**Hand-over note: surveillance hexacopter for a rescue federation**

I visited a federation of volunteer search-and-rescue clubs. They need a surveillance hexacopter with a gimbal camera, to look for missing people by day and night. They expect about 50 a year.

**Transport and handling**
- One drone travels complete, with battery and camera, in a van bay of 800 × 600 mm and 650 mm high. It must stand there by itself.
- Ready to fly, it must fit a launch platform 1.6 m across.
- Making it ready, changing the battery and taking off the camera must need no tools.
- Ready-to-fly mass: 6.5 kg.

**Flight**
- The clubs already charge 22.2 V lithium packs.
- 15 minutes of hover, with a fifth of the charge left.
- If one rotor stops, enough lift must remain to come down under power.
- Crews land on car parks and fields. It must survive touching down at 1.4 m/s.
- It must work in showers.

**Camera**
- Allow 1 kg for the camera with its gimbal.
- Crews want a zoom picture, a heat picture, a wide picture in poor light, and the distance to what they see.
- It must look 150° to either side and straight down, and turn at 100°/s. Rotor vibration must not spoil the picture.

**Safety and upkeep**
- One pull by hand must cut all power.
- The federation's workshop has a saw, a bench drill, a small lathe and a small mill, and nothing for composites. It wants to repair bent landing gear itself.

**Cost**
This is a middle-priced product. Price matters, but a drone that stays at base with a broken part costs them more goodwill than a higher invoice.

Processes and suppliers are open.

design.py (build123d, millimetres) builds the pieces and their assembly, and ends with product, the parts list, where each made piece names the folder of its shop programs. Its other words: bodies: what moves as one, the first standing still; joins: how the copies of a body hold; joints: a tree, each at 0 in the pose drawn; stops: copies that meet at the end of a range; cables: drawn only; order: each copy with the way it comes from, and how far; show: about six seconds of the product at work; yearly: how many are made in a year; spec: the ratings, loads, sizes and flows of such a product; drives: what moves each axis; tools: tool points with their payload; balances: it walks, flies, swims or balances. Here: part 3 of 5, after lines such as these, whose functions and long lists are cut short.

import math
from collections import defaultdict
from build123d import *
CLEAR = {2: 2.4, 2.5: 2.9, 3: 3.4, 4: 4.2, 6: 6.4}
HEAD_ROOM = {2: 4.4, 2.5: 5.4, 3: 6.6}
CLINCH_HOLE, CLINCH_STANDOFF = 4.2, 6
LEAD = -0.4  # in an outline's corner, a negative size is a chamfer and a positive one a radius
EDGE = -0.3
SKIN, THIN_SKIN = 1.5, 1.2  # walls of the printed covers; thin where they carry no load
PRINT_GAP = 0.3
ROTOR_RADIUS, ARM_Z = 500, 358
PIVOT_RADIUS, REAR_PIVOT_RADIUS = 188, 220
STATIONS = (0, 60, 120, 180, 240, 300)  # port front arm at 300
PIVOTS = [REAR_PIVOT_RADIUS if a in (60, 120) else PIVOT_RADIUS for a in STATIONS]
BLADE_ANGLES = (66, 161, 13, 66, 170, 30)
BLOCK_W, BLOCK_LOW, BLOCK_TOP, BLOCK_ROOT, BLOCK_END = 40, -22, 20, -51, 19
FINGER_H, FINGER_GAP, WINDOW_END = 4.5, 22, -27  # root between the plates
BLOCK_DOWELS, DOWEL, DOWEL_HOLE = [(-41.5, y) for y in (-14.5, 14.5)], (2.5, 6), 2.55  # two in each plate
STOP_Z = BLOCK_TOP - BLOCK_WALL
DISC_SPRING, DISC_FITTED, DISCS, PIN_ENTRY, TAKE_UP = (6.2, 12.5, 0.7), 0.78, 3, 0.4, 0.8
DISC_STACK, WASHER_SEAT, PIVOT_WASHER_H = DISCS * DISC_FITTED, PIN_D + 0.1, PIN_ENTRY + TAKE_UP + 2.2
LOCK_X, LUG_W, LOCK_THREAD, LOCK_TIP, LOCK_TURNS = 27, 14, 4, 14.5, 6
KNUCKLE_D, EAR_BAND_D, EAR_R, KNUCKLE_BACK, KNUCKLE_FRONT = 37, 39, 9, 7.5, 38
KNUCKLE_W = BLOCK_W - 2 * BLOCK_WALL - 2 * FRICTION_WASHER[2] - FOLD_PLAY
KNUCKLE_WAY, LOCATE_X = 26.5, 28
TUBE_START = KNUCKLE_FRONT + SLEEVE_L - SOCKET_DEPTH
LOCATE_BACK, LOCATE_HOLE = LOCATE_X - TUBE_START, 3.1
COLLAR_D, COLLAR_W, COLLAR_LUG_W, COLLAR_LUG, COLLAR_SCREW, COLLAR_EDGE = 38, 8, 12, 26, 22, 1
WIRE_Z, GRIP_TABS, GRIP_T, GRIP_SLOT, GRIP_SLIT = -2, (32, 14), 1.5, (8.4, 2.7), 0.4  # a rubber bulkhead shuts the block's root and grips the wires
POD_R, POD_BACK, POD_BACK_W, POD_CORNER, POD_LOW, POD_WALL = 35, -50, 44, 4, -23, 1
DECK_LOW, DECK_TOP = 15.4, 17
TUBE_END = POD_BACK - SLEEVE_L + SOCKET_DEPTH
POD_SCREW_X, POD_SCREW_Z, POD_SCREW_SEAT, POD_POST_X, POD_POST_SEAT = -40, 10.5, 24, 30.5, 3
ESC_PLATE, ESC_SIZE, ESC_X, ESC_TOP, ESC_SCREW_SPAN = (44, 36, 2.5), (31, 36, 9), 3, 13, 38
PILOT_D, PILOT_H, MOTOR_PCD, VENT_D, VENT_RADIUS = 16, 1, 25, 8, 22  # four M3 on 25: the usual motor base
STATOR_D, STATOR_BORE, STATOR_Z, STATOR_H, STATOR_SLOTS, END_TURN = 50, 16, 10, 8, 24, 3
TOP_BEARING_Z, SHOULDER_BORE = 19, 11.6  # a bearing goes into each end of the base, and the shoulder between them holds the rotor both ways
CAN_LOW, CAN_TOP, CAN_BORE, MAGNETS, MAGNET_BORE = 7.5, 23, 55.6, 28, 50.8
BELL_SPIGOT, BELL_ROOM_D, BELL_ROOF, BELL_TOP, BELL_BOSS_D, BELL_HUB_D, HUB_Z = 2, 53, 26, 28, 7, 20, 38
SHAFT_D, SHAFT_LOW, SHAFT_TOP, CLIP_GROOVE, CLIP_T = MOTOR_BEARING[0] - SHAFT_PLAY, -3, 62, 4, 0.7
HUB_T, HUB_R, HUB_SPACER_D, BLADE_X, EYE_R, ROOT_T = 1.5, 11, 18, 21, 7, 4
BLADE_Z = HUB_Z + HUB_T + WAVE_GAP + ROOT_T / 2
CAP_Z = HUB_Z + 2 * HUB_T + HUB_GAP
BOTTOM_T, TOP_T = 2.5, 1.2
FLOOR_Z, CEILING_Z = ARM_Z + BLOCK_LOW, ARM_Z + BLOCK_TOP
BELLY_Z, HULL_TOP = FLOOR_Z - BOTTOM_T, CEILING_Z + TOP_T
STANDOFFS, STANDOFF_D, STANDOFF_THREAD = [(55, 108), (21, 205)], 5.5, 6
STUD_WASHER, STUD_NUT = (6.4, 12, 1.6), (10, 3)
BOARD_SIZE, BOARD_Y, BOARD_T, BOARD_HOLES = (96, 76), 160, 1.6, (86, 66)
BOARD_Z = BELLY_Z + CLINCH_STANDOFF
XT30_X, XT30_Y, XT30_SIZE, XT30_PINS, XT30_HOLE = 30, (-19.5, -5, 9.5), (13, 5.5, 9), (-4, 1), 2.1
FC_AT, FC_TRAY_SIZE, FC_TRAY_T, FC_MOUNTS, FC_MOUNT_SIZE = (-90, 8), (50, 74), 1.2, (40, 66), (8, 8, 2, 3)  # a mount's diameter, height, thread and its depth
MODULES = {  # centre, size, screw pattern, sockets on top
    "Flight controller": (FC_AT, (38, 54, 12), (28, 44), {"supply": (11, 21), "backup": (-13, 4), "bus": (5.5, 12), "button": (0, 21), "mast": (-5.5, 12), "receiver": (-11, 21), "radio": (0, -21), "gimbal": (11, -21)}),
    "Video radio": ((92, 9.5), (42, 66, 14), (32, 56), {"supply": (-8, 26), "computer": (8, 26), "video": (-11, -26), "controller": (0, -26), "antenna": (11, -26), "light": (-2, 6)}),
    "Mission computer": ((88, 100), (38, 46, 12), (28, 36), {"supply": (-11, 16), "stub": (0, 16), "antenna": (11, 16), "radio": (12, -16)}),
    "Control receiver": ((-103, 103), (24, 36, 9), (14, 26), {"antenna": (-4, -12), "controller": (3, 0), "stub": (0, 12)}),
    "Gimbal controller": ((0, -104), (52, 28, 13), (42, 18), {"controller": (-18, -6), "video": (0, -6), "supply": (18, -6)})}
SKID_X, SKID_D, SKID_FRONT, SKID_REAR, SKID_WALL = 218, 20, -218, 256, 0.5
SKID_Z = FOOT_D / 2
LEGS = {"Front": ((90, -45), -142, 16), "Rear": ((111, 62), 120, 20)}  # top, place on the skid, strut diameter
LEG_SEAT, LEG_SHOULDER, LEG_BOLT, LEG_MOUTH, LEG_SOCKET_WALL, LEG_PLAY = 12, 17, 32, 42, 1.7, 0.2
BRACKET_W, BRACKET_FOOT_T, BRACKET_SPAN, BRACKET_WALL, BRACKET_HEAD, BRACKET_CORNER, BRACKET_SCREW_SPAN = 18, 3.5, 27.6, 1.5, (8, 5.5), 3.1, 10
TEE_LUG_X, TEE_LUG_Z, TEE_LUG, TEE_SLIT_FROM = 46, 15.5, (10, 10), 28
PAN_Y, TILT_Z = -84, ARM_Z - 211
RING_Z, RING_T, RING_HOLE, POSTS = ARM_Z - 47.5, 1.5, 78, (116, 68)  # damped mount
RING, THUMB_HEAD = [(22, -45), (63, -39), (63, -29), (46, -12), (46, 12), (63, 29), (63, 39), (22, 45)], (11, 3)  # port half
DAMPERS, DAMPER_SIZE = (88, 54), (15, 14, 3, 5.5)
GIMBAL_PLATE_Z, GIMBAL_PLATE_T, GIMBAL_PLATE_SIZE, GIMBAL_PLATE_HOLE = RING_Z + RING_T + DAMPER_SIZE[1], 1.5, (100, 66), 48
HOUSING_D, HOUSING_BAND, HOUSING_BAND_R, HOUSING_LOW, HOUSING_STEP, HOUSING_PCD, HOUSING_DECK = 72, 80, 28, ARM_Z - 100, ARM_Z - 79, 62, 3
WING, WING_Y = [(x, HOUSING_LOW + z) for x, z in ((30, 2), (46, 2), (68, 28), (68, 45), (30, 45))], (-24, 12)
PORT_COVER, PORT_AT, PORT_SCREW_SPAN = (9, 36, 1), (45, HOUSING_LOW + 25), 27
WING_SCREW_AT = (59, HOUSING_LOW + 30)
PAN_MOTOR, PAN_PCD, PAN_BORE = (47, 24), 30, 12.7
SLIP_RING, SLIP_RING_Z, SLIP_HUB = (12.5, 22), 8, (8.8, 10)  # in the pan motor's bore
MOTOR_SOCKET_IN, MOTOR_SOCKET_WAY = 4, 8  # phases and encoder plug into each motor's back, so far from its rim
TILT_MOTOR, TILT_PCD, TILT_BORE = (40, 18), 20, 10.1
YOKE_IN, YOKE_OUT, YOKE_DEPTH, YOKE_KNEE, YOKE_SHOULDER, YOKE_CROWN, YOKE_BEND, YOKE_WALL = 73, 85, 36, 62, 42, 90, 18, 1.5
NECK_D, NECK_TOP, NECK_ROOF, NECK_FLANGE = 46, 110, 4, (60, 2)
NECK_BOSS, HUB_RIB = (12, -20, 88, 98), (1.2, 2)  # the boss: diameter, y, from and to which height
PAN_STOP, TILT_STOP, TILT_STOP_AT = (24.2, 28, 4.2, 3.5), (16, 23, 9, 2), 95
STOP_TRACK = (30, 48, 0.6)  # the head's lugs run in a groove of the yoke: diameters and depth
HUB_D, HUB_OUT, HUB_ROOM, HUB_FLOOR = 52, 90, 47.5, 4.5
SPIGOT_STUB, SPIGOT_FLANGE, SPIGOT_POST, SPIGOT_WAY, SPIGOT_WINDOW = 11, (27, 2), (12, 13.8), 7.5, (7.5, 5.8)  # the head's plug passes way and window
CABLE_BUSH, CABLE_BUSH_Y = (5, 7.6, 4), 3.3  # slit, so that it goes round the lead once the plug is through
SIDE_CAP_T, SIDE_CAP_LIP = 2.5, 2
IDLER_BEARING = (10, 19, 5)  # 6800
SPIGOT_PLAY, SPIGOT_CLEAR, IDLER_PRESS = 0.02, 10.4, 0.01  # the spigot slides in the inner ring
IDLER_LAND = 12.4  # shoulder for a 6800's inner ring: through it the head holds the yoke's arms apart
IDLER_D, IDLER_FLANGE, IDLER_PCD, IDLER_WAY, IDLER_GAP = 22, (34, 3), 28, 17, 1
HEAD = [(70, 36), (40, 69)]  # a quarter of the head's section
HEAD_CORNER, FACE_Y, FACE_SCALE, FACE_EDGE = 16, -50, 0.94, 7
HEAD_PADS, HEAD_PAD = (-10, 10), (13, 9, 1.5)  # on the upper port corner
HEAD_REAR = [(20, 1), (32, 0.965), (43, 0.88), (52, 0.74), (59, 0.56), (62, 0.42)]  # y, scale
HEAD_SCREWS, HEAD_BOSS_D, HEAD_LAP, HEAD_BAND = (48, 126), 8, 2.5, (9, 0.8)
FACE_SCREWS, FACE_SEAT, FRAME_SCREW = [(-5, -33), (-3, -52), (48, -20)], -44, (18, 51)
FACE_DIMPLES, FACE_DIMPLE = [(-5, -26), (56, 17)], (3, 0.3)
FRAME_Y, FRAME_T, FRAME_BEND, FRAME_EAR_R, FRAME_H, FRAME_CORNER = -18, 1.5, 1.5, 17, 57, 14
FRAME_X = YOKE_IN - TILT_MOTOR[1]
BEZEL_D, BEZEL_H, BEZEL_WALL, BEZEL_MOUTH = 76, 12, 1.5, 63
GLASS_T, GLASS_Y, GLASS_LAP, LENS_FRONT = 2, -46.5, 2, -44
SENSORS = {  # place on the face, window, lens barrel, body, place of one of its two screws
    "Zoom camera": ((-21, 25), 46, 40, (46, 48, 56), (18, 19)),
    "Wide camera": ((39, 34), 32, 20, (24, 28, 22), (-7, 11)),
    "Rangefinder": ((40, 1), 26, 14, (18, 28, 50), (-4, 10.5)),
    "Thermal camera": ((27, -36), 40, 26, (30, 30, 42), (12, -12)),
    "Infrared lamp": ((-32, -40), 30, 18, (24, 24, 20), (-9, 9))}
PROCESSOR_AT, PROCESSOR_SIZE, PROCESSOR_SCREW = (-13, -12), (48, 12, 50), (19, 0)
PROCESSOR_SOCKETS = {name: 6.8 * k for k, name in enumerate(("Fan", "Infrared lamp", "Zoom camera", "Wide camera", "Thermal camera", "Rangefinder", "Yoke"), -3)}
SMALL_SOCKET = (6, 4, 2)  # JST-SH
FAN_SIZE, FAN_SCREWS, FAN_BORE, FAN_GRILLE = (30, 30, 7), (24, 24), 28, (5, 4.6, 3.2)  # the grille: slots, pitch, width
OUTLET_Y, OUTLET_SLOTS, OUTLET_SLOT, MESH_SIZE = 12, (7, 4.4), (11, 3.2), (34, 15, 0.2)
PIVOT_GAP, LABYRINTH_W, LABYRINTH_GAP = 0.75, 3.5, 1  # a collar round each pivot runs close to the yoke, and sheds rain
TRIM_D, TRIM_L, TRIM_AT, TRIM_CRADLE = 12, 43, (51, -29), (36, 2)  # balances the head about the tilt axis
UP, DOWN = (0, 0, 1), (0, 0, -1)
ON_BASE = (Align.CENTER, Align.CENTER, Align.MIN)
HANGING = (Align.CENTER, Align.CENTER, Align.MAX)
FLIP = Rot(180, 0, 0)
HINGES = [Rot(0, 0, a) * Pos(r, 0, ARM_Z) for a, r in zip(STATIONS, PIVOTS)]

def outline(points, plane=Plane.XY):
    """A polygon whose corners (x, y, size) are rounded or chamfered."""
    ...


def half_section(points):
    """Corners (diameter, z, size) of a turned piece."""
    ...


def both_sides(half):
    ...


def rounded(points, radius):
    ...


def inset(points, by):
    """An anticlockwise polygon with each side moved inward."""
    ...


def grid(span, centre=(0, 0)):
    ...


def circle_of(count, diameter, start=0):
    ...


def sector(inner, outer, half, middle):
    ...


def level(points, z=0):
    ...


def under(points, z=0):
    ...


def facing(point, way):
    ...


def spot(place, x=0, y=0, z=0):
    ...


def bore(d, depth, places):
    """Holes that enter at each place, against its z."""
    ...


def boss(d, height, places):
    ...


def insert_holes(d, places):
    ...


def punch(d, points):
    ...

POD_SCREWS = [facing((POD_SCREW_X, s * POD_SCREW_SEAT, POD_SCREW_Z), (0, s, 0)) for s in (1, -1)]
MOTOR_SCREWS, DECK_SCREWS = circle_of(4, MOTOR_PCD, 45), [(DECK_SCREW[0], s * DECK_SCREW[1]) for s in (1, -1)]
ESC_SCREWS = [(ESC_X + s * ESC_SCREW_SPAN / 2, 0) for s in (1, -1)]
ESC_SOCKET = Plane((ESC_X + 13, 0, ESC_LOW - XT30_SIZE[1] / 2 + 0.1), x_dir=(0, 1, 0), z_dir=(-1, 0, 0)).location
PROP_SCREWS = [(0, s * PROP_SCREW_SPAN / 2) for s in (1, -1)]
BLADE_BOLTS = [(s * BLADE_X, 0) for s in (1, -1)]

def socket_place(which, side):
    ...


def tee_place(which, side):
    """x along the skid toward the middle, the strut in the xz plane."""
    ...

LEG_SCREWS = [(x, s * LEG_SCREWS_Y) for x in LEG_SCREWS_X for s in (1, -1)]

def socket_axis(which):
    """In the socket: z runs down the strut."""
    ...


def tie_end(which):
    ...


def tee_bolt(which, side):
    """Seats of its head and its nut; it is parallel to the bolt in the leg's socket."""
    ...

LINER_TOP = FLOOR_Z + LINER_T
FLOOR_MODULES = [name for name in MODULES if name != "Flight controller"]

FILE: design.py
def make_damper(d, height, thread, depth):
    """A silicone mount with a tapped bush in each end."""
    with BuildPart() as damper:
        revolve(half_section([(0, 0), (d * 0.7, 0), (d, height / 2, d * 0.6), (d * 0.7, height), (0, height)]), Axis.Z)
        bore(thread, depth, [Pos(0, 0, height), FLIP])
    return damper.part


# ================================================================ gimbal mount, about the pan axis
HOUSING_SCREWS = circle_of(4, HOUSING_PCD, 45)
PAN_SCREWS = circle_of(4, PAN_PCD, 45)
PAN_LOW = TILT_Z + NECK_TOP
PAN_TOP = PAN_LOW + PAN_MOTOR[1]
PORT = Plane((PORT_AT[0], WING_Y[0], PORT_AT[1]), x_dir=(1, 0, 0), z_dir=(0, -1, 0)).location
WING_SCREW = facing((WING_SCREW_AT[0], WING_Y[0], WING_SCREW_AT[1]), (0, -1, 0))
PORT_SCREWS = [(0, s * PORT_SCREW_SPAN / 2) for s in (1, -1)]


def motor_sockets(size):
    return both_sides([(size[0] / 2 - MOTOR_SOCKET_IN, 0)])


def make_damper_ring():
    with BuildPart() as ring:
        with BuildSketch():
            add(outline(rounded(both_sides(RING), 4)))
            punch(RING_HOLE, [(0, 0)])
            punch(CLEAR[3], grid(POSTS) + grid(DAMPERS))
        extrude(amount=RING_T)
    return ring.part


def make_gimbal_plate():
    with BuildPart() as plate:
        with BuildSketch():
            RectangleRounded(*GIMBAL_PLATE_SIZE, 8)
            punch(GIMBAL_PLATE_HOLE, [(0, 0)])
            with GridLocations(GIMBAL_PLATE_SIZE[0] - 24, 0, 2, 1):
                SlotOverall(38, 13, rotation=90, mode=Mode.SUBTRACT)
            punch(CLEAR[3], HOUSING_SCREWS + grid(DAMPERS))
        extrude(amount=GIMBAL_PLATE_T)
    return plate.part


def make_pan_housing():
    with BuildPart() as housing:
        for less, mode in ((0, Mode.ADD), (SKIN, Mode.SUBTRACT)):
            with BuildSketch(Plane.XY.offset(HOUSING_LOW + less)):
                RectangleRounded(HOUSING_BAND - 2 * less, HOUSING_BAND - 2 * less, HOUSING_BAND_R - less)
            extrude(amount=HOUSING_STEP - HOUSING_LOW - 2 * less, mode=mode)
            with Locations((0, 0, GIMBAL_PLATE_Z)):
                Cylinder(HOUSING_D / 2 - less, GIMBAL_PLATE_Z - HOUSING_STEP + 5, align=HANGING, mode=mode)
            # the wing, with a covered inspection slot
            extrude(outline(rounded(inset(WING, less), 3 - less), Plane.XZ.offset(-WING_Y[0] - less)), WING_Y[0] - WING_Y[1] + 2 * less, mode=mode)
        boss(HOUSING_D - 1, HOUSING_DECK, [Pos(0, 0, PAN_TOP + HOUSING_DECK)])
        boss(9, 8, level(HOUSING_SCREWS, GIMBAL_PLATE_Z))
        boss(6, 5, [PORT * p for p in level(PORT_SCREWS)])
        boss(7, 6, [WING_SCREW])
        inner, outer, half, height = PAN_STOP
        bore(2 * outer + 1, SKIN, [Pos(0, 0, HOUSING_LOW) * FLIP])
        extrude(Pos(0, 0, HOUSING_LOW) * sector(inner, HOUSING_BAND / 2 - 1, half, -90), height)  # the pan stop
        bore(SLIP_RING[0] + 6, HOUSING_DECK, [Pos(0, 0, PAN_TOP) * FLIP])
        bore(MOTOR_SOCKET_WAY + 2, HOUSING_DECK, under(motor_sockets(PAN_MOTOR) + circle_of(2, 52, 90) + circle_of(4, 54, 45), PAN_TOP))
        bore(CLEAR[3], HOUSING_DECK, under(PAN_SCREWS, PAN_TOP))
        with BuildSketch(Plane(PORT)):
            SlotOverall(14, 4.5, rotation=90)
        extrude(amount=-SKIN, mode=Mode.SUBTRACT)
        insert_holes(3, level(HOUSING_SCREWS, GIMBAL_PLATE_Z))
        insert_holes(2, [PORT * p for p in level(PORT_SCREWS)])
        insert_holes(3, [WING_SCREW])
    return housing.part


def make_port_cover():
    with BuildPart() as cover:
        with BuildSketch():
            RectangleRounded(*PORT_COVER[:2], 3.5)
            punch(CLEAR[2], PORT_SCREWS)
        extrude(amount=PORT_COVER[2])
    return cover.part


def make_torque_stator(size, pcd, hole, thread):
    """The fixed part of a gimbal motor; the rotor's face is at z = 0."""
    d, height = size
    with BuildPart() as stator:
        revolve(half_section([(hole, 7.3), (d - 7, 7.3), (d - 7, height - 6), (d, height - 6), (d, height, -0.6), (hole, height, LEAD)]), Axis.Z)
        bore(thread, 5.5, level(circle_of(4, pcd, 45), height))
        with Locations(*level(motor_sockets(size), height)):
            Box(*SMALL_SOCKET, rotation=(0, 0, 90), align=HANGING, mode=Mode.SUBTRACT)
    return stator.part


def make_torque_rotor(size, pcd, hole, thread):
    d, height = size
    with BuildPart() as rotor:
        revolve(half_section([(hole, 0, LEAD), (d, 0, -0.6), (d, height - 6.3), (d - 6.9, height - 6.3), (d - 6.9, 7), (hole, 7)]), Axis.Z)
        bore(thread, 5.5, under(circle_of(4, pcd, 45)))
    return rotor.part


def make_thumb_screw():
    head_d, head_h = THUMB_HEAD
    with BuildPart() as screw:
        revolve(half_section([(0, -STANDOFF_THREAD), (3, -STANDOFF_THREAD, LEAD), (3, 0), (head_d, 0, EDGE), (head_d, head_h, LEAD), (0, head_h)]), Axis.Z)
    return screw.part


def make_round(d, length):
    """Dowels, and the capsule and the hub of the slip ring."""
    with BuildPart() as piece:
        Cylinder(d / 2, length, align=ON_BASE)
        chamfer(piece.edges().filter_by(GeomType.CIRCLE), 0.25)
    return piece.part


# ================================================================ yoke and head, about the crossing of the axes
TILT_SCREWS = circle_of(4, TILT_PCD, 45)
IDLER_SCREWS = circle_of(3, IDLER_PCD, 180)
IDLER_L = TILT_MOTOR[1] - IDLER_GAP


def on_side(side, x):
    """z points outward along the tilt axis, y up."""
    return Plane((side * x, 0, 0), x_dir=(0, side, 0), z_dir=(side, 0, 0)).location


def on_face(x, z, y):
    """z points forward, y up."""
    return Plane((x, y, z), x_dir=(1, 0, 0), z_dir=(0, -1, 0)).location


def yoke_band(less=0):
    """The yoke from the front, or the room inside it."""
    arch = both_sides([(YOKE_IN, 0), (YOKE_IN, YOKE_KNEE), (YOKE_SHOULDER, YOKE_CROWN)])
    edges = []
    for by in (YOKE_OUT - YOKE_IN - less, less):
        first, *bends, last = inset(arch, -by)
        edges.append([(first[0], 0), *rounded(bends, YOKE_BEND + by), (last[0], 0)])
    return outline(edges[0] + edges[1][::-1], Plane.XZ)


def make_yoke():
    floor, (track_in, track_out, track_depth) = YOKE_IN + HUB_FLOOR, STOP_TRACK
    with BuildPart() as yoke:
        extrude(yoke_band(), YOKE_DEPTH / 2, both=True)
        chamfer([e for f in yoke.faces().filter_by(Plane.XZ) for e in f.edges() if e.center().Z > 1], 2.5)
        boss(NECK_D, NECK_TOP - YOKE_CROWN + 1, [Pos(0, 0, NECK_TOP)])
        boss(NECK_BOSS[0], NECK_BOSS[3] - NECK_BOSS[2], [Pos(0, NECK_BOSS[1], NECK_BOSS[3])])
        boss(PAN_BORE - PRINT_GAP, 2, [Pos(0, 0, NECK_TOP) * FLIP])
        boss(*NECK_FLANGE, [Pos(0, 0, NECK_TOP)])  # shuts the housing's floor, and carries the pan stop's lug
        extrude(Pos(0, 0, NECK_TOP) * sector(*PAN_STOP[:3], 90), HOUSING_LOW - PAN_LOW + PAN_STOP[3])
        extrude(yoke_band(YOKE_WALL), YOKE_DEPTH / 2 - 2.5, both=True, mode=Mode.SUBTRACT)
        for side in (1, -1):
            boss(HUB_D, HUB_OUT - YOKE_IN, [on_side(side, HUB_OUT)])
            with Locations((side * (YOKE_IN + HUB_OUT) / 2, 0, 0)):  # a rib along the hub's front and back
                Box(HUB_OUT - YOKE_IN, HUB_D + 2 * HUB_RIB[0], HUB_RIB[1])
            bore(HUB_ROOM, HUB_OUT - floor, [on_side(side, HUB_OUT)])
            with Locations((side * (floor + YOKE_OUT - YOKE_WALL) / 2, 0, HUB_D / 2)):  # cable way from the arm into the hub
                Box(YOKE_OUT - YOKE_WALL - floor, 14, 10, mode=Mode.SUBTRACT)
        with BuildSketch(Plane(on_side(-1, YOKE_IN))):
            Circle(track_out / 2)
            punch(track_in, [(0, 0)])
        extrude(amount=track_depth, mode=Mode.SUBTRACT)
        extrude(on_side(-1, YOKE_IN + track_depth) * sector(*TILT_STOP[:3], 90), -track_depth - TILT_STOP[3])
        boss(IDLER_LAND, IDLER_GAP, [on_side(-1, YOKE_IN)])
        bore(SPIGOT_CLEAR, 10, [on_side(side, floor) for side in (1, -1)])
        bore(CLEAR[2.5], HUB_FLOOR, [on_side(1, floor) * p for p in level(TILT_SCREWS)])
        bore(MOTOR_SOCKET_WAY, HUB_FLOOR, [on_side(1, floor) * p for p in level(motor_sockets(TILT_MOTOR))])
        bore(3.5, HUB_FLOOR, [on_side(-1, floor) * p for p in level(TILT_SCREWS)])
        bore(NECK_D - 5, 30, [Pos(0, 0, NECK_TOP - NECK_ROOF)])
        bore(SLIP_HUB[0] + PRINT_GAP, 10, [Pos(0, 0, NECK_TOP + 2)])
        bore(CLEAR[3], NECK_ROOF, level(PAN_SCREWS, NECK_TOP))
    return yoke.part


def tilt_spigot_blank():
    (flange_d, flange_t), (post_d, post_h), stub = SPIGOT_FLANGE, SPIGOT_POST, IDLER_BEARING[0] - SPIGOT_PLAY
    with BuildPart() as blank:
        revolve(half_section([(SPIGOT_WAY, -SPIGOT_STUB, EDGE), (stub, -SPIGOT_STUB, LEAD), (stub, 0), (flange_d, 0, EDGE), (flange_d, flange_t, EDGE), (post_d, flange_t), (post_d, post_h, LEAD),
                              (3, post_h), (3, post_h - 4.5), (SPIGOT_WAY, post_h - 4.5)]), Axis.Z)
    return blank.part


def make_tilt_spigot():
    with BuildPart() as spigot:
        add(tilt_spigot_blank())
        bore(CLEAR[2.5], SPIGOT_FLANGE[1], under(TILT_SCREWS))
        bore(SPIGOT_WINDOW[0], SPIGOT_POST[0] / 2, [facing((0, SPIGOT_POST[0] / 2, SPIGOT_WINDOW[1]), (0, 1, 0))])
    return spigot.part


def make_cable_bush():
    inner, outer, length = CABLE_BUSH
    with BuildPart() as bush:
        add(make_sleeve(inner, outer, 0, length, EDGE))
        Box(outer, GRIP_SLIT, length, align=(Align.MIN, Align.CENTER, Align.MIN), mode=Mode.SUBTRACT)
    return bush.part


def make_side_cap():
    lip, inner = HUB_ROOM - PRINT_GAP, YOKE_IN + HUB_FLOOR + SPIGOT_POST[1] - HUB_OUT
    with BuildPart() as cap:
        revolve(half_section([(CLEAR[3], inner), (lip - 2.4, inner), (lip - 2.4, -SIDE_CAP_LIP), (lip, -SIDE_CAP_LIP, LEAD), (lip, 0), (HUB_D, 0), (HUB_D, SIDE_CAP_T, -1.5), (CLEAR[3], SIDE_CAP_T)]), Axis.Z)
    return cap.part


def idler_housing_blank():
    (flange_d, flange_t), (_, seat, wide) = IDLER_FLANGE, IDLER_BEARING
    with BuildPart() as blank:
        revolve(half_section([(IDLER_WAY, -FRAME_T), (seat, -FRAME_T, EDGE), (seat, 0), (flange_d, 0, EDGE), (flange_d, flange_t, EDGE), (IDLER_D, flange_t), (IDLER_D, IDLER_L, EDGE),
                              (seat - IDLER_PRESS, IDLER_L, EDGE), (seat - IDLER_PRESS, IDLER_L - wide), (IDLER_WAY, IDLER_L - wide)]), Axis.Z)
    return blank.part


def make_idler_housing():
    with BuildPart() as housing:
        add(idler_housing_blank())
        bore(2.5, IDLER_FLANGE[1], under(IDLER_SCREWS))
    return housing.part


def sensor_screws(at, screw):
    return [(at[0] + s * screw[0], at[1] + s * screw[1]) for s in (1, -1)]


WEB_X = FRAME_X - FRAME_T - FRAME_BEND
UNIT_SCREWS = [p for at, *_, screw in SENSORS.values() for p in sensor_screws(at, screw)] + sensor_screws(PROCESSOR_AT, PROCESSOR_SCREW)


def frame_web():
    with BuildSketch() as web:
        add(outline(both_sides([(WEB_X, -FRAME_H, -FRAME_CORNER), (WEB_X, FRAME_H, -FRAME_CORNER)])))
        for at, window, barrel, size, screw in SENSORS.values():
            punch(barrel + 0.6, [at])
        punch(CLEAR[2], [*UNIT_SCREWS, *FACE_SCREWS, FRAME_SCREW])
    return web.sketch


def frame_ear(side):
    """Seen from outside; the port ear takes the motor, the starboard ear the idler."""
    root = FRAME_Y + FRAME_T + FRAME_BEND
    with BuildSketch() as ear:
        Circle(FRAME_EAR_R)
        split(bisect_by=Plane.YZ, keep=Keep.TOP if side > 0 else Keep.BOTTOM)
        Polygon((0, -FRAME_EAR_R), (0, FRAME_EAR_R), (side * root, FRAME_EAR_R), (side * root, -FRAME_EAR_R), align=None)
        punch(TILT_BORE if side > 0 else IDLER_BEARING[1] + 0.2, [(0, 0)])
        punch(CLEAR[2.5], TILT_SCREWS if side > 0 else IDLER_SCREWS)
    return ear.sketch


def make_sensor_frame():
    root, inner = FRAME_Y + FRAME_T + FRAME_BEND, FRAME_X - FRAME_T
    with BuildPart() as frame:
        extrude(on_face(0, 0, FRAME_Y) * frame_web(), -FRAME_T)
        for side in (1, -1):
            bend = [(WEB_X - 0.5, FRAME_Y), (FRAME_X, FRAME_Y, FRAME_T + FRAME_BEND), (FRAME_X, root + 0.5), (inner, root + 0.5), (inner, FRAME_Y + FRAME_T, FRAME_BEND), (WEB_X - 0.5, FRAME_Y + FRAME_T)]
            extrude(outline([(side * x, *rest) for x, *rest in bend]), FRAME_EAR_R, both=True)
            extrude(on_side(side, FRAME_X) * frame_ear(side), -FRAME_T)
    return frame.part


def make_sensor(name):
    """Its flange is at z = 0, its lens toward +z."""
    at, window, barrel, size, screw = SENSORS[name]
    front = FRAME_Y + FRAME_T - LENS_FRONT
    with BuildPart() as sensor:
        Box(*size, align=HANGING)
        fillet(sensor.edges().filter_by(Axis.Z), 2)
        revolve(half_section([(0, 0), (barrel, 0), (barrel, front, LEAD), (barrel * 0.85, front), (barrel * 0.7, front - 3), (barrel * 0.35, front - 1.6, barrel / 2), (0, front - 1.6)]), Axis.Z)
        with Locations((0, 0, -size[2])):
            Box(*SMALL_SOCKET, align=HANGING)
        bore(2, 5, level(sensor_screws((0, 0), screw)))
    return sensor.part


def make_video_processor():
    with BuildPart() as unit:
        Box(*PROCESSOR_SIZE, align=HANGING)
        fillet(unit.edges().filter_by(Axis.Z), 1.5)
        with Locations(*[(x, 0, -PROCESSOR_SIZE[2]) for x in PROCESSOR_SOCKETS.values()]):
            Box(*SMALL_SOCKET, align=HANGING)
        bore(2, 5, level(sensor_screws((0, 0), PROCESSOR_SCREW)))
    return unit.part


def head_section(y, size=1, less=0):
    (x0, z0), (x1, z1) = HEAD
    corners = [(x * size, z * size) for x, z in both_sides([(x1, -z1), (x0, -z0), (x0, z0), (x1, z1)])]
    return on_face(0, 0, y) * outline(rounded(inset(corners, less), HEAD_CORNER * math.sqrt(size) - less))


HEAD_SCREW_PLACES = grid(HEAD_SCREWS)


def open_sides(way):
    """The tilt motor and the idler pass between the two shells; each shell (way 1: the front one) has half of their collars."""
    for side, d in ((1, TILT_MOTOR[0]), (-1, IDLER_D)):
        with BuildSketch(Plane(on_side(side, YOKE_IN - LABYRINTH_GAP))) as collar:
            Circle(d / 2 + PIVOT_GAP + LABYRINTH_W)
            split(bisect_by=Plane.YZ, keep=Keep.BOTTOM if side * way > 0 else Keep.TOP)
        extrude(collar.sketch, YOKE_IN - HEAD[0][0], dir=(-side, 0, 0))
        bore(d + 2 * PIVOT_GAP, 12, [on_side(side, YOKE_IN)])


def tilt_lug(way):
    """It meets the yoke's lug: the front shell's (way 1) when the head looks up, the rear shell's when it looks down."""
    (inner, outer, half, height), top = TILT_STOP, YOKE_IN + STOP_TRACK[2] - LABYRINTH_GAP
    extrude(on_side(-1, top) * sector(inner, outer, half, 90 - way * (TILT_STOP_AT + 2 * half)), HEAD[0][0] - 1 - top)


def make_front_shell():
    (x, z), window = SENSORS["Zoom camera"][:2]
    hood, high, seat = BEZEL_D - 2 * BEZEL_WALL - PRINT_GAP, BEZEL_H - 2, FACE_Y - GLASS_Y
    lap, corner = SKIN + 0.25, (Vector(HEAD[0]) + Vector(HEAD[1])) / 2
    slope = (Vector(HEAD[1]) - Vector(HEAD[0])).normalized()
    facet = Plane((corner.X, FACE_Y + FACE_EDGE + HEAD_PAD[1] / 2 + 1, corner.Y), x_dir=(slope.X, 0, slope.Y), z_dir=(slope.Y, 0, -slope.X))
    with BuildPart() as shell:
        for less, mode in ((0, Mode.ADD), (THIN_SKIN, Mode.SUBTRACT)):
            loft([head_section(FACE_Y + less, FACE_SCALE, less * 0.45), head_section(FACE_Y + FACE_EDGE + less * 0.3, 1, less), head_section(0, 1, less)], ruled=True, mode=mode)
        with BuildSketch(facet.offset(-0.5)):
            with Locations(*[(along, 0) for along in HEAD_PADS]):
                RectangleRounded(*HEAD_PAD[:2], 2)
        extrude(amount=HEAD_PAD[2] + 0.5)
        with BuildPart(mode=Mode.PRIVATE) as lip:
            extrude(head_section(0, 1, 0.7), 3)
            extrude(head_section(0, 1, lap), -HEAD_LAP)
            extrude(head_section(0, 1, lap + 1.1), 4, both=True, mode=Mode.SUBTRACT)
            bore(HEAD_BOSS_D + 3, HEAD_LAP, [on_face(*p, 0) for p in HEAD_SCREW_PLACES])
        add(lip.part)
        boss(HEAD_BOSS_D + 2, 8, [on_face(*p, -8) for p in HEAD_SCREW_PLACES])
        boss(6.6, FRAME_Y - FACE_Y - 1, [on_face(*p, FACE_Y + 1) for p in (*FACE_SCREWS, FRAME_SCREW)])
        # the stepped cone round the zoom lens
        bore(hood - 3, SKIN, [on_face(x, z, FACE_Y)])
        cone = [(hood, -SKIN), (hood, high, LEAD), (BEZEL_MOUTH - 1, high), (window + 11, high - 4.5), (window + 6, high - 4.5), (window + 0.3, 0), (window + 0.3, seat), (window - 2 * GLASS_LAP, seat),
                (window - 2 * GLASS_LAP, seat - SKIN), (window + 3.3, seat - SKIN), (window + 3.3, -0.5), (window + 8, high - 6), (window + 13, high - 6), (BEZEL_MOUTH + 1, high - SKIN), (hood - 3, high - SKIN), (hood - 3, -SKIN)]
        revolve(on_face(x, z, FACE_Y) * half_section(cone), Axis((x, 0, z), (0, 1, 0)))
        for at, window, *_ in list(SENSORS.values())[1:]:
            boss(window + 3, SKIN - seat - 1, [on_face(*at, FACE_Y + 1)])
            bore(window + 0.3, -seat, [on_face(*at, FACE_Y)])
            bore(window - 2 * GLASS_LAP, SKIN - seat, [on_face(*at, FACE_Y)])
        bore(*FACE_DIMPLE, [on_face(*p, FACE_Y) for p in FACE_DIMPLES])
        bore(CLEAR[2], FRAME_Y - FACE_Y, [on_face(*p, FACE_Y) for p in FACE_SCREWS])
        bore(HEAD_ROOM[2], FACE_SEAT - FACE_Y, [on_face(*p, FACE_Y) for p in FACE_SCREWS])
        insert_holes(2, [on_face(*FRAME_SCREW, FRAME_Y) * FLIP])
        insert_holes(2.5, [on_face(*p, 0) * FLIP for p in HEAD_SCREW_PLACES])
        tilt_lug(1)
        open_sides(1)
    return shell.part


def rear_form(less=0):
    start, (end, last) = HEAD_REAR[0][0], HEAD_REAR[-1]
    with BuildPart() as form:
        extrude(head_section(0, 1, less), -start)
        loft([head_section(y - less * (y - start) / (end - start), size, less * (1 - 0.5 * (y - start) / (end - start))) for y, size in HEAD_REAR])
    return form.part


TRIM = Pos(0, *TRIM_AT) * on_side(1, TRIM_L / 2)
FAN = on_face(0, 0, HEAD_REAR[-1][0] - SKIN)
OUTLET = Pos(0, OUTLET_Y, SKIN - HEAD[1][1])


def make_fan():
    """Its intake is at z = 0."""
    with BuildPart() as fan:
        with BuildSketch():
            RectangleRounded(*FAN_SIZE[:2], 2.5)
            punch(FAN_BORE, [(0, 0)])
            Circle(FAN_BORE / 4)
            with PolarLocations(FAN_BORE * 3 / 8, 7):
                Rectangle(FAN_BORE / 3, 1)
            punch(2.5, grid(FAN_SCREWS))
        extrude(amount=FAN_SIZE[2])
    return fan.part


def make_inlet_mesh():
    with BuildPart() as mesh:
        with BuildSketch():
            RectangleRounded(*FAN_SIZE[:2], 2.5)
            punch(CLEAR[2.5], grid(FAN_SCREWS))
        extrude(amount=MESH_SIZE[2])
    return mesh.part


def make_outlet_mesh():
    with BuildPart() as mesh:
        Box(*MESH_SIZE, align=ON_BASE)
    return mesh.part


def make_trim_weight():
    with BuildPart() as weight:
        Cylinder(TRIM_D / 2, TRIM_L, align=HANGING)
    return weight.part


def make_rear_shell():
    with BuildPart() as tubes:
        boss(HEAD_BOSS_D + 1.6, 30, [on_face(*p, 0) for p in HEAD_SCREW_PLACES])
        boss(HEAD_BOSS_D, 48, [on_face(*p, 0) for p in HEAD_SCREW_PLACES])
        with Locations(*both_sides([(TRIM_CRADLE[0] / 2, *TRIM_AT)])):  # two cradles for the trim weight
            Box(TRIM_CRADLE[1], TRIM_D + 4, TRIM_D + 4, align=(Align.CENTER, Align.MIN, Align.CENTER))
    with BuildPart() as room:
        add(rear_form(SKIN))
        add(tubes.part, mode=Mode.SUBTRACT)
    with BuildPart() as shell:
        add(rear_form())
        extrude(head_section(0, 1, -HEAD_BAND[1]), -HEAD_BAND[0])  # the band at the seam
        bore(STOP_TRACK[1], HEAD_BAND[1], [on_side(-1, HEAD[0][0] + HEAD_BAND[1])])  # behind the hub it gives way to the yoke's lug
        add(room.part, mode=Mode.SUBTRACT)
        bore(TRIM_D + PRINT_GAP, TRIM_L, [TRIM])
        count, pitch, wide = FAN_GRILLE
        with BuildSketch(Plane(FAN)):
            with GridLocations(0, pitch, 1, count):
                Rectangle(FAN_BORE, wide)
            Circle(FAN_BORE / 2, mode=Mode.INTERSECT)
            with Locations(*grid(FAN_SCREWS)):
                Circle(CLEAR[2.5] / 2)
        extrude(amount=-SKIN, mode=Mode.SUBTRACT)
        with BuildSketch(Plane(OUTLET)):
            with GridLocations(OUTLET_SLOTS[1], 0, OUTLET_SLOTS[0], 1):
                SlotOverall(*OUTLET_SLOT, rotation=90)
        extrude(amount=-SKIN - HEAD_BAND[1], mode=Mode.SUBTRACT)
        tilt_lug(-1)
        bore(CLEAR[2.5], 5, [on_face(*p, 0) for p in HEAD_SCREW_PLACES])
        bore(HEAD_ROOM[2.5], 60, [on_face(*p, 4) for p in HEAD_SCREW_PLACES])
        open_sides(-1)
    return shell.part


def make_lens_bezel():
    room = BEZEL_D - 2 * BEZEL_WALL
    with BuildPart() as bezel:
        revolve(half_section([(room, 0, EDGE), (BEZEL_D, 0), (BEZEL_D, BEZEL_H, 2), (BEZEL_MOUTH, BEZEL_H, -1), (BEZEL_MOUTH, BEZEL_H - 2), (room, BEZEL_H - 2)]), Axis.Z)
    return bezel.part


def make_window(name):
    with BuildPart() as glass:
        Cylinder(SENSORS[name][1] / 2, GLASS_T, align=ON_BASE)
    return glass.part


# ================================================================ standard parts
def make_screw(kind, d, length):
    head_d, head_h, key = {"ISO7380": {2.5: (4.7, 1.4, 1.5), 3: (5.7, 1.65, 2), 4: (7.6, 2.2, 2.5)}, "ISO4762": {2: (3.8, 2, 1.5), 2.5: (4.5, 2.5, 2), 3: (5.5, 3, 2.5)},
                           "ISO10642": {3: (6.72, 0, 2)}, "ISO4026": {3: (3, 0, 1.5)}}[kind][d]
    head = {"ISO7380": [(d, 0), (head_d, 0), (head_d, head_h * 0.15), (head_d * 0.8, head_h * 0.7), (head_d * 0.45, head_h)], "ISO4762": [(d, 0), (head_d, 0), (head_d, head_h, -d / 10)],
            "ISO10642": [(d, (d - head_d) / 2), (head_d, 0)], "ISO4026": [(d, 0)]}[kind]
    with BuildPart() as screw:
        revolve(half_section([(0, -length), (d, -length, -0.12 * d), *head, (0, head_h)]), Axis.Z)
        with BuildSketch(Plane.XY.offset(head_h)):
            RegularPolygon(key / 2, 6, major_radius=False)
        extrude(amount=-0.35 * d, mode=Mode.SUBTRACT)
    return screw.part


def make_nut(d, across, height, ring=0):
    with BuildPart() as nut:
        with BuildSketch():
            RegularPolygon(across / 2, 6, major_radius=False)
        extrude(amount=height)
        if ring:
            boss(across - 0.4, ring, [Pos(0, 0, height) * FLIP])
        bore(d, height + ring, [FLIP])
    return nut.part


def make_sleeve(inner, outer, low, high, ease=0):
    """Inserts, bushes, clinch standoffs and the rings of bearings."""
    with BuildPart() as sleeve:
        revolve(half_section([(inner, low, ease), (outer, low, ease), (outer, high, ease), (inner, high, ease)]), Axis.Z)
    return sleeve.part


def make_washer(inner, outer, thick):
    return make_sleeve(inner, outer, 0, thick)


def make_clinch_nut():
    with BuildPart() as nut:
        revolve(half_section([(3, -0.9), (CLINCH_HOLE, -0.9), (CLINCH_HOLE, 0), (6.3, 0), (6.3, 1.5), (3, 1.5)]), Axis.Z)
    return nut.part


def make_shaft_clip():
    with BuildPart() as clip:
        with BuildSketch():
            Circle(4.5)
            Circle(CLIP_GROOVE / 2, mode=Mode.SUBTRACT)
            Polygon((0, -1.7), (5, -2.4), (5, 2.4), (0, 1.7), align=None, mode=Mode.SUBTRACT)
        extrude(amount=CLIP_T)
    return clip.part


def make_bearing_ring(inner_ring, outer, wide):
    """An outer ring with its balls and shields, which stand back from the faces."""
    race, gap = outer - (outer - inner_ring) * 0.4, inner_ring + 0.2
    with BuildPart() as ring:
        revolve(half_section([(gap, 0.3), (race, 0.3), (race, 0), (outer, 0, -0.2), (outer, wide, -0.2), (race, wide), (race, wide - 0.3), (gap, wide - 0.3)]), Axis.Z)
    return ring.part


# ================================================================ where each copy stands, and the order of assembly
# Every screw that runs in metal without a nylon nut is set with medium thread locker; the thumb screws have a nylon patch.
# Inserts and receptacles are knurled and melted in, clinch parts and retainers are hard stainless and flow into the metal, dowels are m6, and plugs grip by their sprung contacts.
places, bodies, joins, order = defaultdict(list), defaultdict(list, frame=[]), [], []
FASTENERS = {"Button screw": "ISO7380", "Cap screw": "ISO4762", "Bronze screw": "ISO7380", "Countersunk screw": "ISO10642", "Set screw": "ISO4026"}


def way_of(place, way=UP):
    return [round(v, 6) for v in spot(place, *way) - place.position]


def note(piece, place, body):
    places[piece].append(place)
    bodies[body].append(name := f"{piece}-{len(places[piece])}")
    return name


def fit(steps, piece, spots, body="frame", way=UP, travel=40, join=None):
    """Sets copies of a piece; each comes in along its own way. join: (copy, how)."""
    names, by_way = [], defaultdict(list)
    for place in spots if isinstance(spots, list) else [spots]:
        names.append(note(piece, place, body))
        by_way[tuple(way_of(place, way))].append(names[-1])
    steps.extend({"put": some, "from": list(along), "travel": travel} for along, some in by_way.items())
    joins.extend([name, *join] for name in names if join)
    return names if isinstance(spots, list) else names[0]


def fit_unit(steps, parts, place, way=UP, travel=40):
    """The fixed and the moving part of a bought unit go in together."""
    names = [note(piece, place, body) for piece, body in parts]
    steps.append({"put": names, "from": way_of(place, way), "travel": travel})
    return names


def fit_group(steps, name, inner, way, travel):
    steps.extend([{"group": name, "steps": inner}, {"put": ["@" + name], "from": list(way), "travel": travel}])


def on(place, spots):
    return [place * p for p in spots]

def fit_stud_unit(steps, piece, place, wall):
    name = fit(steps, piece, place)
    fit(steps, "Washer M6", place * Pos(0, 0, -wall) * FLIP, travel=12)
    fit(steps, "Thin nut M6", place * Pos(0, 0, -wall - STUD_WASHER[2]) * FLIP, travel=12)
    return name


def build_motor(k, deck):
    arm, rotor, steps, bell_steps = f"arm {k}", f"rotor {k}", [], []
    rings = [("Motor bearing outer ring", arm), ("Motor bearing inner ring", rotor)]
    base = fit(steps, "Motor base", deck, arm)
    upper = fit_unit(steps, rings, deck * Pos(0, 0, TOP_BEARING_Z))
    lower = fit_unit(steps, rings, deck * Pos(0, 0, -PILOT_H), DOWN)
    fit(steps, "Stator", deck * Pos(0, 0, STATOR_Z), arm, join=(base, "glue"))
    turned = deck * Rot(0, 0, BLADE_ANGLES[k - 1] - STATIONS[k - 1])
    bell = fit(bell_steps, "Motor bell", turned, rotor)
    fit(bell_steps, "Magnet ring", turned, rotor, DOWN, join=(bell, "glue"))
    fit(bell_steps, "Motor shaft" if k % 2 else "Left-hand shaft", turned, rotor, DOWN, 70, (bell, "press"))
    fit(steps, "Preload spring", turned * Pos(0, 0, CAN_TOP), rotor, travel=15)
    fit_group(steps, f"bell {k}", bell_steps, UP, 50)
    fit(steps, "Shaft clip", turned * Pos(0, 0, -PILOT_H - CLIP_T), rotor, (-1, 0, 0), 35)
    # The outer rings are pressed against the base's shoulder. The oiled shaft slides into the inner rings, which turn with it between the preload spring and the clip.
    joins.extend([outer, base, "press"] for outer, _ in (upper, lower))
    return steps, turned


def blade_eyes(turned):
    return [turned * Rot(0, 0, a) * Pos(BLADE_X, 0, 0) for a in (0, 180)]


def fit_propeller(k, turned):
    """Blades are paired by weight, and each propeller is balanced on a mandrel before it goes on."""
    rotor, steps, gap = f"rotor {k}", [], HUB_Z + HUB_T
    fit(steps, "Hub plate", turned * Pos(0, 0, HUB_Z), rotor)
    for which, eye in zip("ab", blade_eyes(turned)):
        fit(steps, "Blade bush", eye * Pos(0, 0, gap), rotor)
        fit(steps, "Wave washer M6", eye * Pos(0, 0, gap), rotor)
        fit(steps, "Left blade" if k % 2 else "Right blade", eye * Pos(0, 0, BLADE_Z), f"blade {k}{which}")
        fit(steps, "Blade shim", eye * Pos(0, 0, BLADE_Z + ROOT_T / 2), rotor)
    fit(steps, "Hub spacer", turned * Pos(0, 0, gap), rotor)
    fit(steps, "Hub plate", turned * Pos(0, 0, CAP_Z - HUB_T), rotor)
    fit(steps, "Cap screw M3x14", on(turned, level(BLADE_BOLTS, CAP_Z)), rotor)
    fit(steps, "Lock nut M3", on(turned, under(BLADE_BOLTS, HUB_Z)), rotor)
    fit_group(order, f"propeller {k}", steps, UP, 50)
    fit(order, "Cap screw M3x14", on(turned, level(PROP_SCREWS, CAP_Z)), rotor)
    fit(order, "Cap nut" if k % 2 else "Left-hand cap nut", turned * Pos(0, 0, CAP_Z), rotor)


def collar_at(place, x):
    """z along the arm, the lug downward."""
    return place * Plane((x, 0, 0), x_dir=(0, 1, 0), z_dir=(1, 0, 0)).location


def fit_hinge_block(k):
    hinge, steps = HINGES[k - 1], []
    block = fit(steps, "Hinge block", hinge)
    for z, way in ((BELLY_Z - ARM_Z, DOWN), (HULL_TOP - ARM_Z - DOWEL[1], UP)):
        fit(steps, "Dowel", on(hinge, level(BLOCK_DOWELS, z)), way=way, travel=15, join=(block, "press"))
    retainer, screw = fit_unit(steps, [("Lock retainer", "frame"), ("Lock screw", f"lock {k}")], hinge * Pos(LOCK_X, 0, 0))
    joins.append([retainer, block, "press"])
    return steps


def build_arm(k):
    arm, steps, knuckle_steps = f"arm {k}", [], []
    hinge, pod = HINGES[k - 1], Rot(0, 0, STATIONS[k - 1]) * Pos(ROTOR_RADIUS, 0, ARM_Z)
    pinch = facing((COLLAR_LUG_W / 2, -COLLAR_SCREW, COLLAR_W / 2), (1, 0, 0))
    inner_collar, outer_collar = collar_at(hinge, KNUCKLE_FRONT), collar_at(pod, POD_BACK - COLLAR_W)
    # motor end
    mount = fit(steps, "Motor mount", pod, arm)
    motor_steps, turned = build_motor(k, pod * Pos(0, 0, DECK_TOP))
    fit_group(steps, f"motor {k}", motor_steps, UP, 40)
    fit(steps, "Button screw M3x6", on(pod, under(MOTOR_SCREWS, DECK_LOW)), arm)
    fit(steps, "Grommet", pod * Pos(0, VENT_RADIUS, DECK_TOP), arm, DOWN, 15)
    fit(steps, "Collar", outer_collar, arm, DOWN, join=(mount, "clamp"))
    tube = fit(steps, "Arm tube" if PIVOTS[k - 1] == PIVOT_RADIUS else "Rear arm tube", hinge * Pos(TUBE_START, 0, 0), arm, (-1, 0, 0), 60, (mount, "glue"))
    fit(steps, "Button screw M3x5", pod * Pos(TUBE_END - LOCATE_BACK, 0, DECK_TOP), arm, travel=70)
    fit(steps, "Cap screw M2x4", on(pod, level(DECK_SCREWS, DECK_TOP)), arm, travel=15)
    fit(steps, "Cap screw M3x12", outer_collar * pinch, arm)
    controller = fit(steps, "Speed controller", pod, arm, DOWN)
    fit(steps, "Button screw M2.5x6", on(pod, under(ESC_SCREWS, ESC_TOP - ESC_PLATE[2])), arm)
    plug = note("Arm plug", pod * ESC_SOCKET * Pos(0, 0, XT30_SIZE[2]), arm)
    steps.append({"put": [plug], "path": [way_of(pod, (-XT30_SIZE[2], 0, 0)), [0, 0, -30]]})
    joins.append([plug, controller, "press"])
    fit(steps, "Pod shell", pod, arm, DOWN, 60)
    fit(steps, "Bronze screw M2.5x12", on(pod, POD_SCREWS), arm)
    fit(steps, "Cap screw M2x6", pod * Pos(POD_POST_X, 0, ESC_TOP - POD_POST_SEAT) * FLIP, arm, travel=50)
    # hinge end
    knuckle = fit(knuckle_steps, "Knuckle", hinge, arm, join=(tube, "glue"))
    fit(knuckle_steps, "Lock bush", hinge * Pos(LOCK_X, 0, 0), arm)
    fit(knuckle_steps, "Friction washer", [hinge * facing((0, s * KNUCKLE_W / 2, 0), (0, s, 0)) for s in (1, -1)], arm, join=(knuckle, "glue"))
    fit(knuckle_steps, "Collar", inner_collar, arm, join=(knuckle, "clamp"))
    fit_group(steps, f"knuckle {k}", knuckle_steps, way_of(hinge, (-1, 0, 0)), 60)
    fit(steps, "Button screw M3x5", hinge * Pos(LOCATE_X, 0, -STOP_Z) * FLIP, arm)
    fit(steps, "Cap screw M3x12", inner_collar * pinch, arm)
    return steps, turned


def fit_arm(k):
    """The knuckle comes up into its block, onto the lock screw."""
    hinge, (steps, turned) = HINGES[k - 1], build_arm(k)
    order.extend([{"group": f"arm {k}", "steps": steps}, {"put": [f"@arm {k}"], "path": [[0, 0, -5], way_of(hinge, (60, 0, 0))]}])
    side = -1 if math.cos(math.radians(STATIONS[k - 1])) > 0 else 1  # the pins' heads look forward
    fit(order, "Pivot pin", hinge * facing((0, side * BLOCK_W / 2, 0), (0, side, 0)), travel=50)
    cheek = hinge * facing((0, -side * BLOCK_W / 2, 0), (0, -side, 0))
    for n in range(DISCS):
        fit(order, "Disc spring", cheek * Pos(0, 0, (n + n % 2) * DISC_FITTED) * Rot(180 * (n % 2), 0, 0), way=DOWN if n % 2 else UP, travel=15)
    fit(order, "Pivot washer", cheek * Pos(0, 0, DISC_STACK), travel=15)
    fit(order, "Countersunk screw M3x8", cheek * Pos(0, 0, DISC_STACK + PIVOT_WASHER_H), travel=15)
    grip = hinge * Plane((WINDOW_END - GRIP_T, 0, WIRE_Z), x_dir=(0, 1, 0), z_dir=(1, 0, 0)).location
    fit(order, "Cable grip", grip, way=DOWN, travel=25, join=(f"Hinge block-{k}", "glue"))
    return turned


def fit_undercarriage(side):
    tees = []
    for which, (_, skid_y, d) in LEGS.items():
        socket, tee_at = socket_place(which, side), tee_place(which, side)
        axis = socket * socket_axis(which)
        foot = fit(order, f"{which} socket", socket, way=DOWN, travel=60)
        fit(order, "Leg bracket", socket * Pos(0, 0, BOTTOM_T), travel=60)
        fit(order, "Button screw M3x10", on(socket, level(LEG_SCREWS, BOTTOM_T + BRACKET_FOOT_T)), travel=80)
        strut = fit(order, f"{which} strut", axis * Plane((0, 0, LEG_SEAT), x_dir=UP, z_dir=(0, 1, 0)).location, way=(1, 0, 0), travel=50, join=(foot, "glue"))
        across = d / 2 + LEG_SOCKET_WALL
        bolt = "Cap screw M3x25" if d < SKID_D else "Cap screw M3x30"
        fit(order, bolt, axis * facing((0, across, LEG_BOLT), (0, 1, 0)))
        fit(order, "Lock nut M3", axis * facing((0, -across, LEG_BOLT), (0, -1, 0)), travel=12)
        tees.append(note(f"{which} tee", tee_at, "frame"))
        order.append({"put": [tees[-1]], "from": way_of(axis), "travel": 60})
        joins.append([tees[-1], strut, "clamp"])  # the cross bolt draws the socket's walls onto the strut
        head, nut = tee_bolt(which, side)
        fit(order, bolt, head)
        fit(order, "Lock nut M3", nut, travel=12)
    skid = fit(order, "Skid tube", Pos(side * SKID_X, SKID_FRONT, SKID_Z) * Rot(0, 0, 90), way=(-1, 0, 0), travel=450)
    joins.extend([tee, skid, "clamp"] for tee in tees)
    for which in LEGS:
        fit(order, "Cap screw M3x16", tee_place(which, side) * facing((TEE_LUG_X, TEE_LUG[1] / 2, TEE_LUG_Z), (0, 1, 0)))
        fit(order, "Lock nut M3", tee_place(which, side) * facing((TEE_LUG_X, -TEE_LUG[1] / 2, TEE_LUG_Z), (0, -1, 0)))
    ends = [facing((side * SKID_X, y, SKID_Z), (0, s, 0)) for y, s in ((SKID_FRONT, 1), (SKID_REAR, -1))]
    fit(order, "Skid sleeve", ends, way=DOWN, travel=70, join=(skid, "press"))


def fit_ties():
    for which in LEGS:
        x, y, z = tie_end(which)
        fit(order, f"{which} tie", Pos(0, y, z), way=DOWN, travel=2)
        fit(order, "Button screw M4x10", under(both_sides([(x, y)]), z))


PAN = Pos(0, PAN_Y, 0)
TILT = PAN * Pos(0, 0, TILT_Z)


def build_head():
    steps, shell_steps = [], []
    fit(steps, "Sensor frame", TILT, "head")
    rotor, stator = fit_unit(steps, [("Tilt motor rotor", "head"), ("Tilt motor stator", "yoke")], TILT * on_side(1, FRAME_X))
    fit(steps, "Button screw M2.5x6", on(TILT * on_side(1, FRAME_X - FRAME_T), under(TILT_SCREWS)), "head", travel=20)
    idler_at = TILT * on_side(-1, FRAME_X)
    idler = fit(steps, "Idler housing", idler_at, "head")
    fit(steps, "Button screw M2.5x4", on(idler_at, under(IDLER_SCREWS, -FRAME_T)), "head", travel=20)
    outer, inner = fit_unit(steps, [("Idler bearing outer ring", "head"), ("Idler bearing inner ring", "yoke")], idler_at * Pos(0, 0, IDLER_L - IDLER_BEARING[2]))
    joins.append([outer, idler, "press"])
    for name, at in [*((name, at) for name, (at, *_) in SENSORS.items()), ("Video processor", PROCESSOR_AT)]:
        fit(steps, name, TILT * on_face(*at, FRAME_Y + FRAME_T), "head", DOWN, 80)
    fit(steps, "Cap screw M2x5", [TILT * on_face(*p, FRAME_Y) for p in UNIT_SCREWS], "head")
    shell = fit(shell_steps, "Front shell", TILT, "head")
    fit(shell_steps, "Insert M2.5", [TILT * on_face(*p, 0) * FLIP for p in HEAD_SCREW_PLACES], "head", join=(shell, "press"))
    fit(shell_steps, "Insert M2", TILT * on_face(*FRAME_SCREW, FRAME_Y) * FLIP, "head", join=(shell, "press"))
    for name, (at, *_) in SENSORS.items():
        fit(shell_steps, f"{name} window", TILT * on_face(*at, GLASS_Y), "head", join=(shell, "glue"))
    fit(shell_steps, "Lens bezel", TILT * on_face(*SENSORS["Zoom camera"][0], FACE_Y), "head", join=(shell, "glue"))
    fit_group(steps, "face", shell_steps, (0, -1, 0), 70)
    fit(steps, "Cap screw M2x30", [TILT * on_face(*p, FACE_SEAT) for p in FACE_SCREWS], "head")
    fit(steps, "Nut M2", [TILT * on_face(*p, FRAME_Y + FRAME_T) * FLIP for p in FACE_SCREWS], "head", travel=70)
    fit(steps, "Cap screw M2x5", TILT * on_face(*FRAME_SCREW, FRAME_Y + FRAME_T) * FLIP, "head", travel=70)
    return steps


def close_head(steps):
    """The rear shell goes on in the yoke, once the head's lead has come through the spigot and is plugged in."""
    back_steps = []
    back = fit(back_steps, "Rear shell", TILT, "head")
    fit(back_steps, "Trim weight", TILT * TRIM, "head", (-1, 0, 0), 70, join=(back, "glue"))
    fit(back_steps, "Outlet mesh", TILT * OUTLET, "head", join=(back, "glue"))
    fit(back_steps, "Inlet mesh", TILT * FAN, "head", travel=70, join=(back, "glue"))
    fit(back_steps, "Head fan", TILT * FAN * Pos(0, 0, MESH_SIZE[2]), "head", travel=70)
    fit(back_steps, "Button screw M2.5x6", on(TILT * FAN, under(grid(FAN_SCREWS), -SKIN)), "head")
    fit_group(steps, "back", back_steps, (0, 1, 0), 70)
    fit(steps, "Cap screw M2.5x8", [TILT * on_face(*p, 4) * FLIP for p in HEAD_SCREW_PLACES], "head", travel=70)


def build_gimbal():
    steps, yoke_steps = [], []
    housing = fit(steps, "Pan housing", PAN)
    fit(steps, "Insert M3", on(PAN, level(HOUSING_SCREWS, GIMBAL_PLATE_Z)), join=(housing, "press"))
    fit(steps, "Insert M2", on(PAN * PORT, level(PORT_SCREWS)), join=(housing, "press"))
    fit(steps, "Insert M3", PAN * WING_SCREW, join=(housing, "press"))
    fit(steps, "Bronze screw M3x5", PAN * WING_SCREW)
    fit(steps, "Port cover", PAN * PORT)
    fit(steps, "Cap screw M2x4", on(PAN * PORT, level(PORT_SCREWS, PORT_COVER[2])))
    yoke = fit(yoke_steps, "Yoke", TILT, "yoke")
    floor = YOKE_IN + HUB_FLOOR
    fit(yoke_steps, "Insert M2.5", on(TILT * on_side(-1, floor), level(TILT_SCREWS)), "yoke", join=(yoke, "press"))
    _, stator = fit_unit(yoke_steps, [("Pan motor rotor", "yoke"), ("Pan motor stator", "frame")], PAN * Pos(0, 0, PAN_LOW))
    fit(yoke_steps, "Button screw M3x8", on(PAN, under(PAN_SCREWS, PAN_LOW - NECK_ROOF)), "yoke")
    capsule = note("Slip ring capsule", PAN * Pos(0, 0, PAN_LOW + SLIP_RING_Z), "frame")
    ring_hub = note("Slip ring hub", PAN * Pos(0, 0, PAN_LOW + SLIP_RING_Z - SLIP_HUB[1]), "yoke")
    yoke_steps.append({"put": [capsule, ring_hub], "from": list(UP), "travel": 40})
    joins.extend([[capsule, stator, "glue"], [ring_hub, yoke, "glue"]])  # with soft silicone
    fit_group(yoke_steps, "head", build_head(), DOWN, 120)
    for side, screw in ((1, "Button screw M2.5x10"), (-1, "Button screw M2.5x6")):
        hub = TILT * on_side(side, floor)
        spigot = fit(yoke_steps, "Tilt spigot", hub, "yoke")
        fit(yoke_steps, screw, on(hub, level(TILT_SCREWS, SPIGOT_FLANGE[1])), "yoke")
        if side < 0:
            fit(yoke_steps, "Cable bush", hub * facing((0, CABLE_BUSH_Y, SPIGOT_WINDOW[1]), (0, 1, 0)), "yoke", travel=5, join=(spigot, "press"))
        fit(yoke_steps, "Side cap", TILT * on_side(side, HUB_OUT), "yoke")
        fit(yoke_steps, "Bronze screw M3x5", TILT * on_side(side, HUB_OUT + SIDE_CAP_T), "yoke")
    close_head(yoke_steps)
    fit_group(steps, "yoke", yoke_steps, DOWN, 50)
    fit(steps, "Button screw M3x8", on(PAN, level(PAN_SCREWS, PAN_TOP + HOUSING_DECK)), travel=60)
    ring_steps, ring_top = [], RING_Z + RING_T
    fit(ring_steps, "Damper ring", PAN * Pos(0, 0, RING_Z))
    fit(ring_steps, "Gimbal damper", on(PAN, level(grid(DAMPERS), ring_top)))
    fit(ring_steps, "Button screw M3x6", on(PAN, under(grid(DAMPERS), RING_Z)))
    fit(ring_steps, "Gimbal plate", PAN * Pos(0, 0, GIMBAL_PLATE_Z))
    fit(ring_steps, "Button screw M3x6", on(PAN, level(grid(DAMPERS), GIMBAL_PLATE_Z + GIMBAL_PLATE_T)))
    fit_group(steps, "damped mount", ring_steps, UP, 40)
    fit(steps, "Button screw M3x6", on(PAN, level(HOUSING_SCREWS, GIMBAL_PLATE_Z + GIMBAL_PLATE_T)))
    return steps


BOARD = Pos(0, BOARD_Y, BOARD_Z + BOARD_T)
FC_TRAY_Z = FLOOR_Z + FC_MOUNT_SIZE[1]
ARM_PLUGS = {60: (1, 0), 300: (1, 1), 0: (1, 2), 120: (-1, 0), 240: (-1, 1), 180: (-1, 2)}  # station: side and row of its plug


def module_base(name):
    return Pos(*MODULES[name][0], LINER_TOP if name in FLOOR_MODULES else FC_TRAY_Z + FC_TRAY_T)


def arm_socket(station):
    side, row = ARM_PLUGS[station]
    return BOARD * Pos(side * XT30_X, XT30_Y[row], 0) * Rot(0, 0, 90 * side)
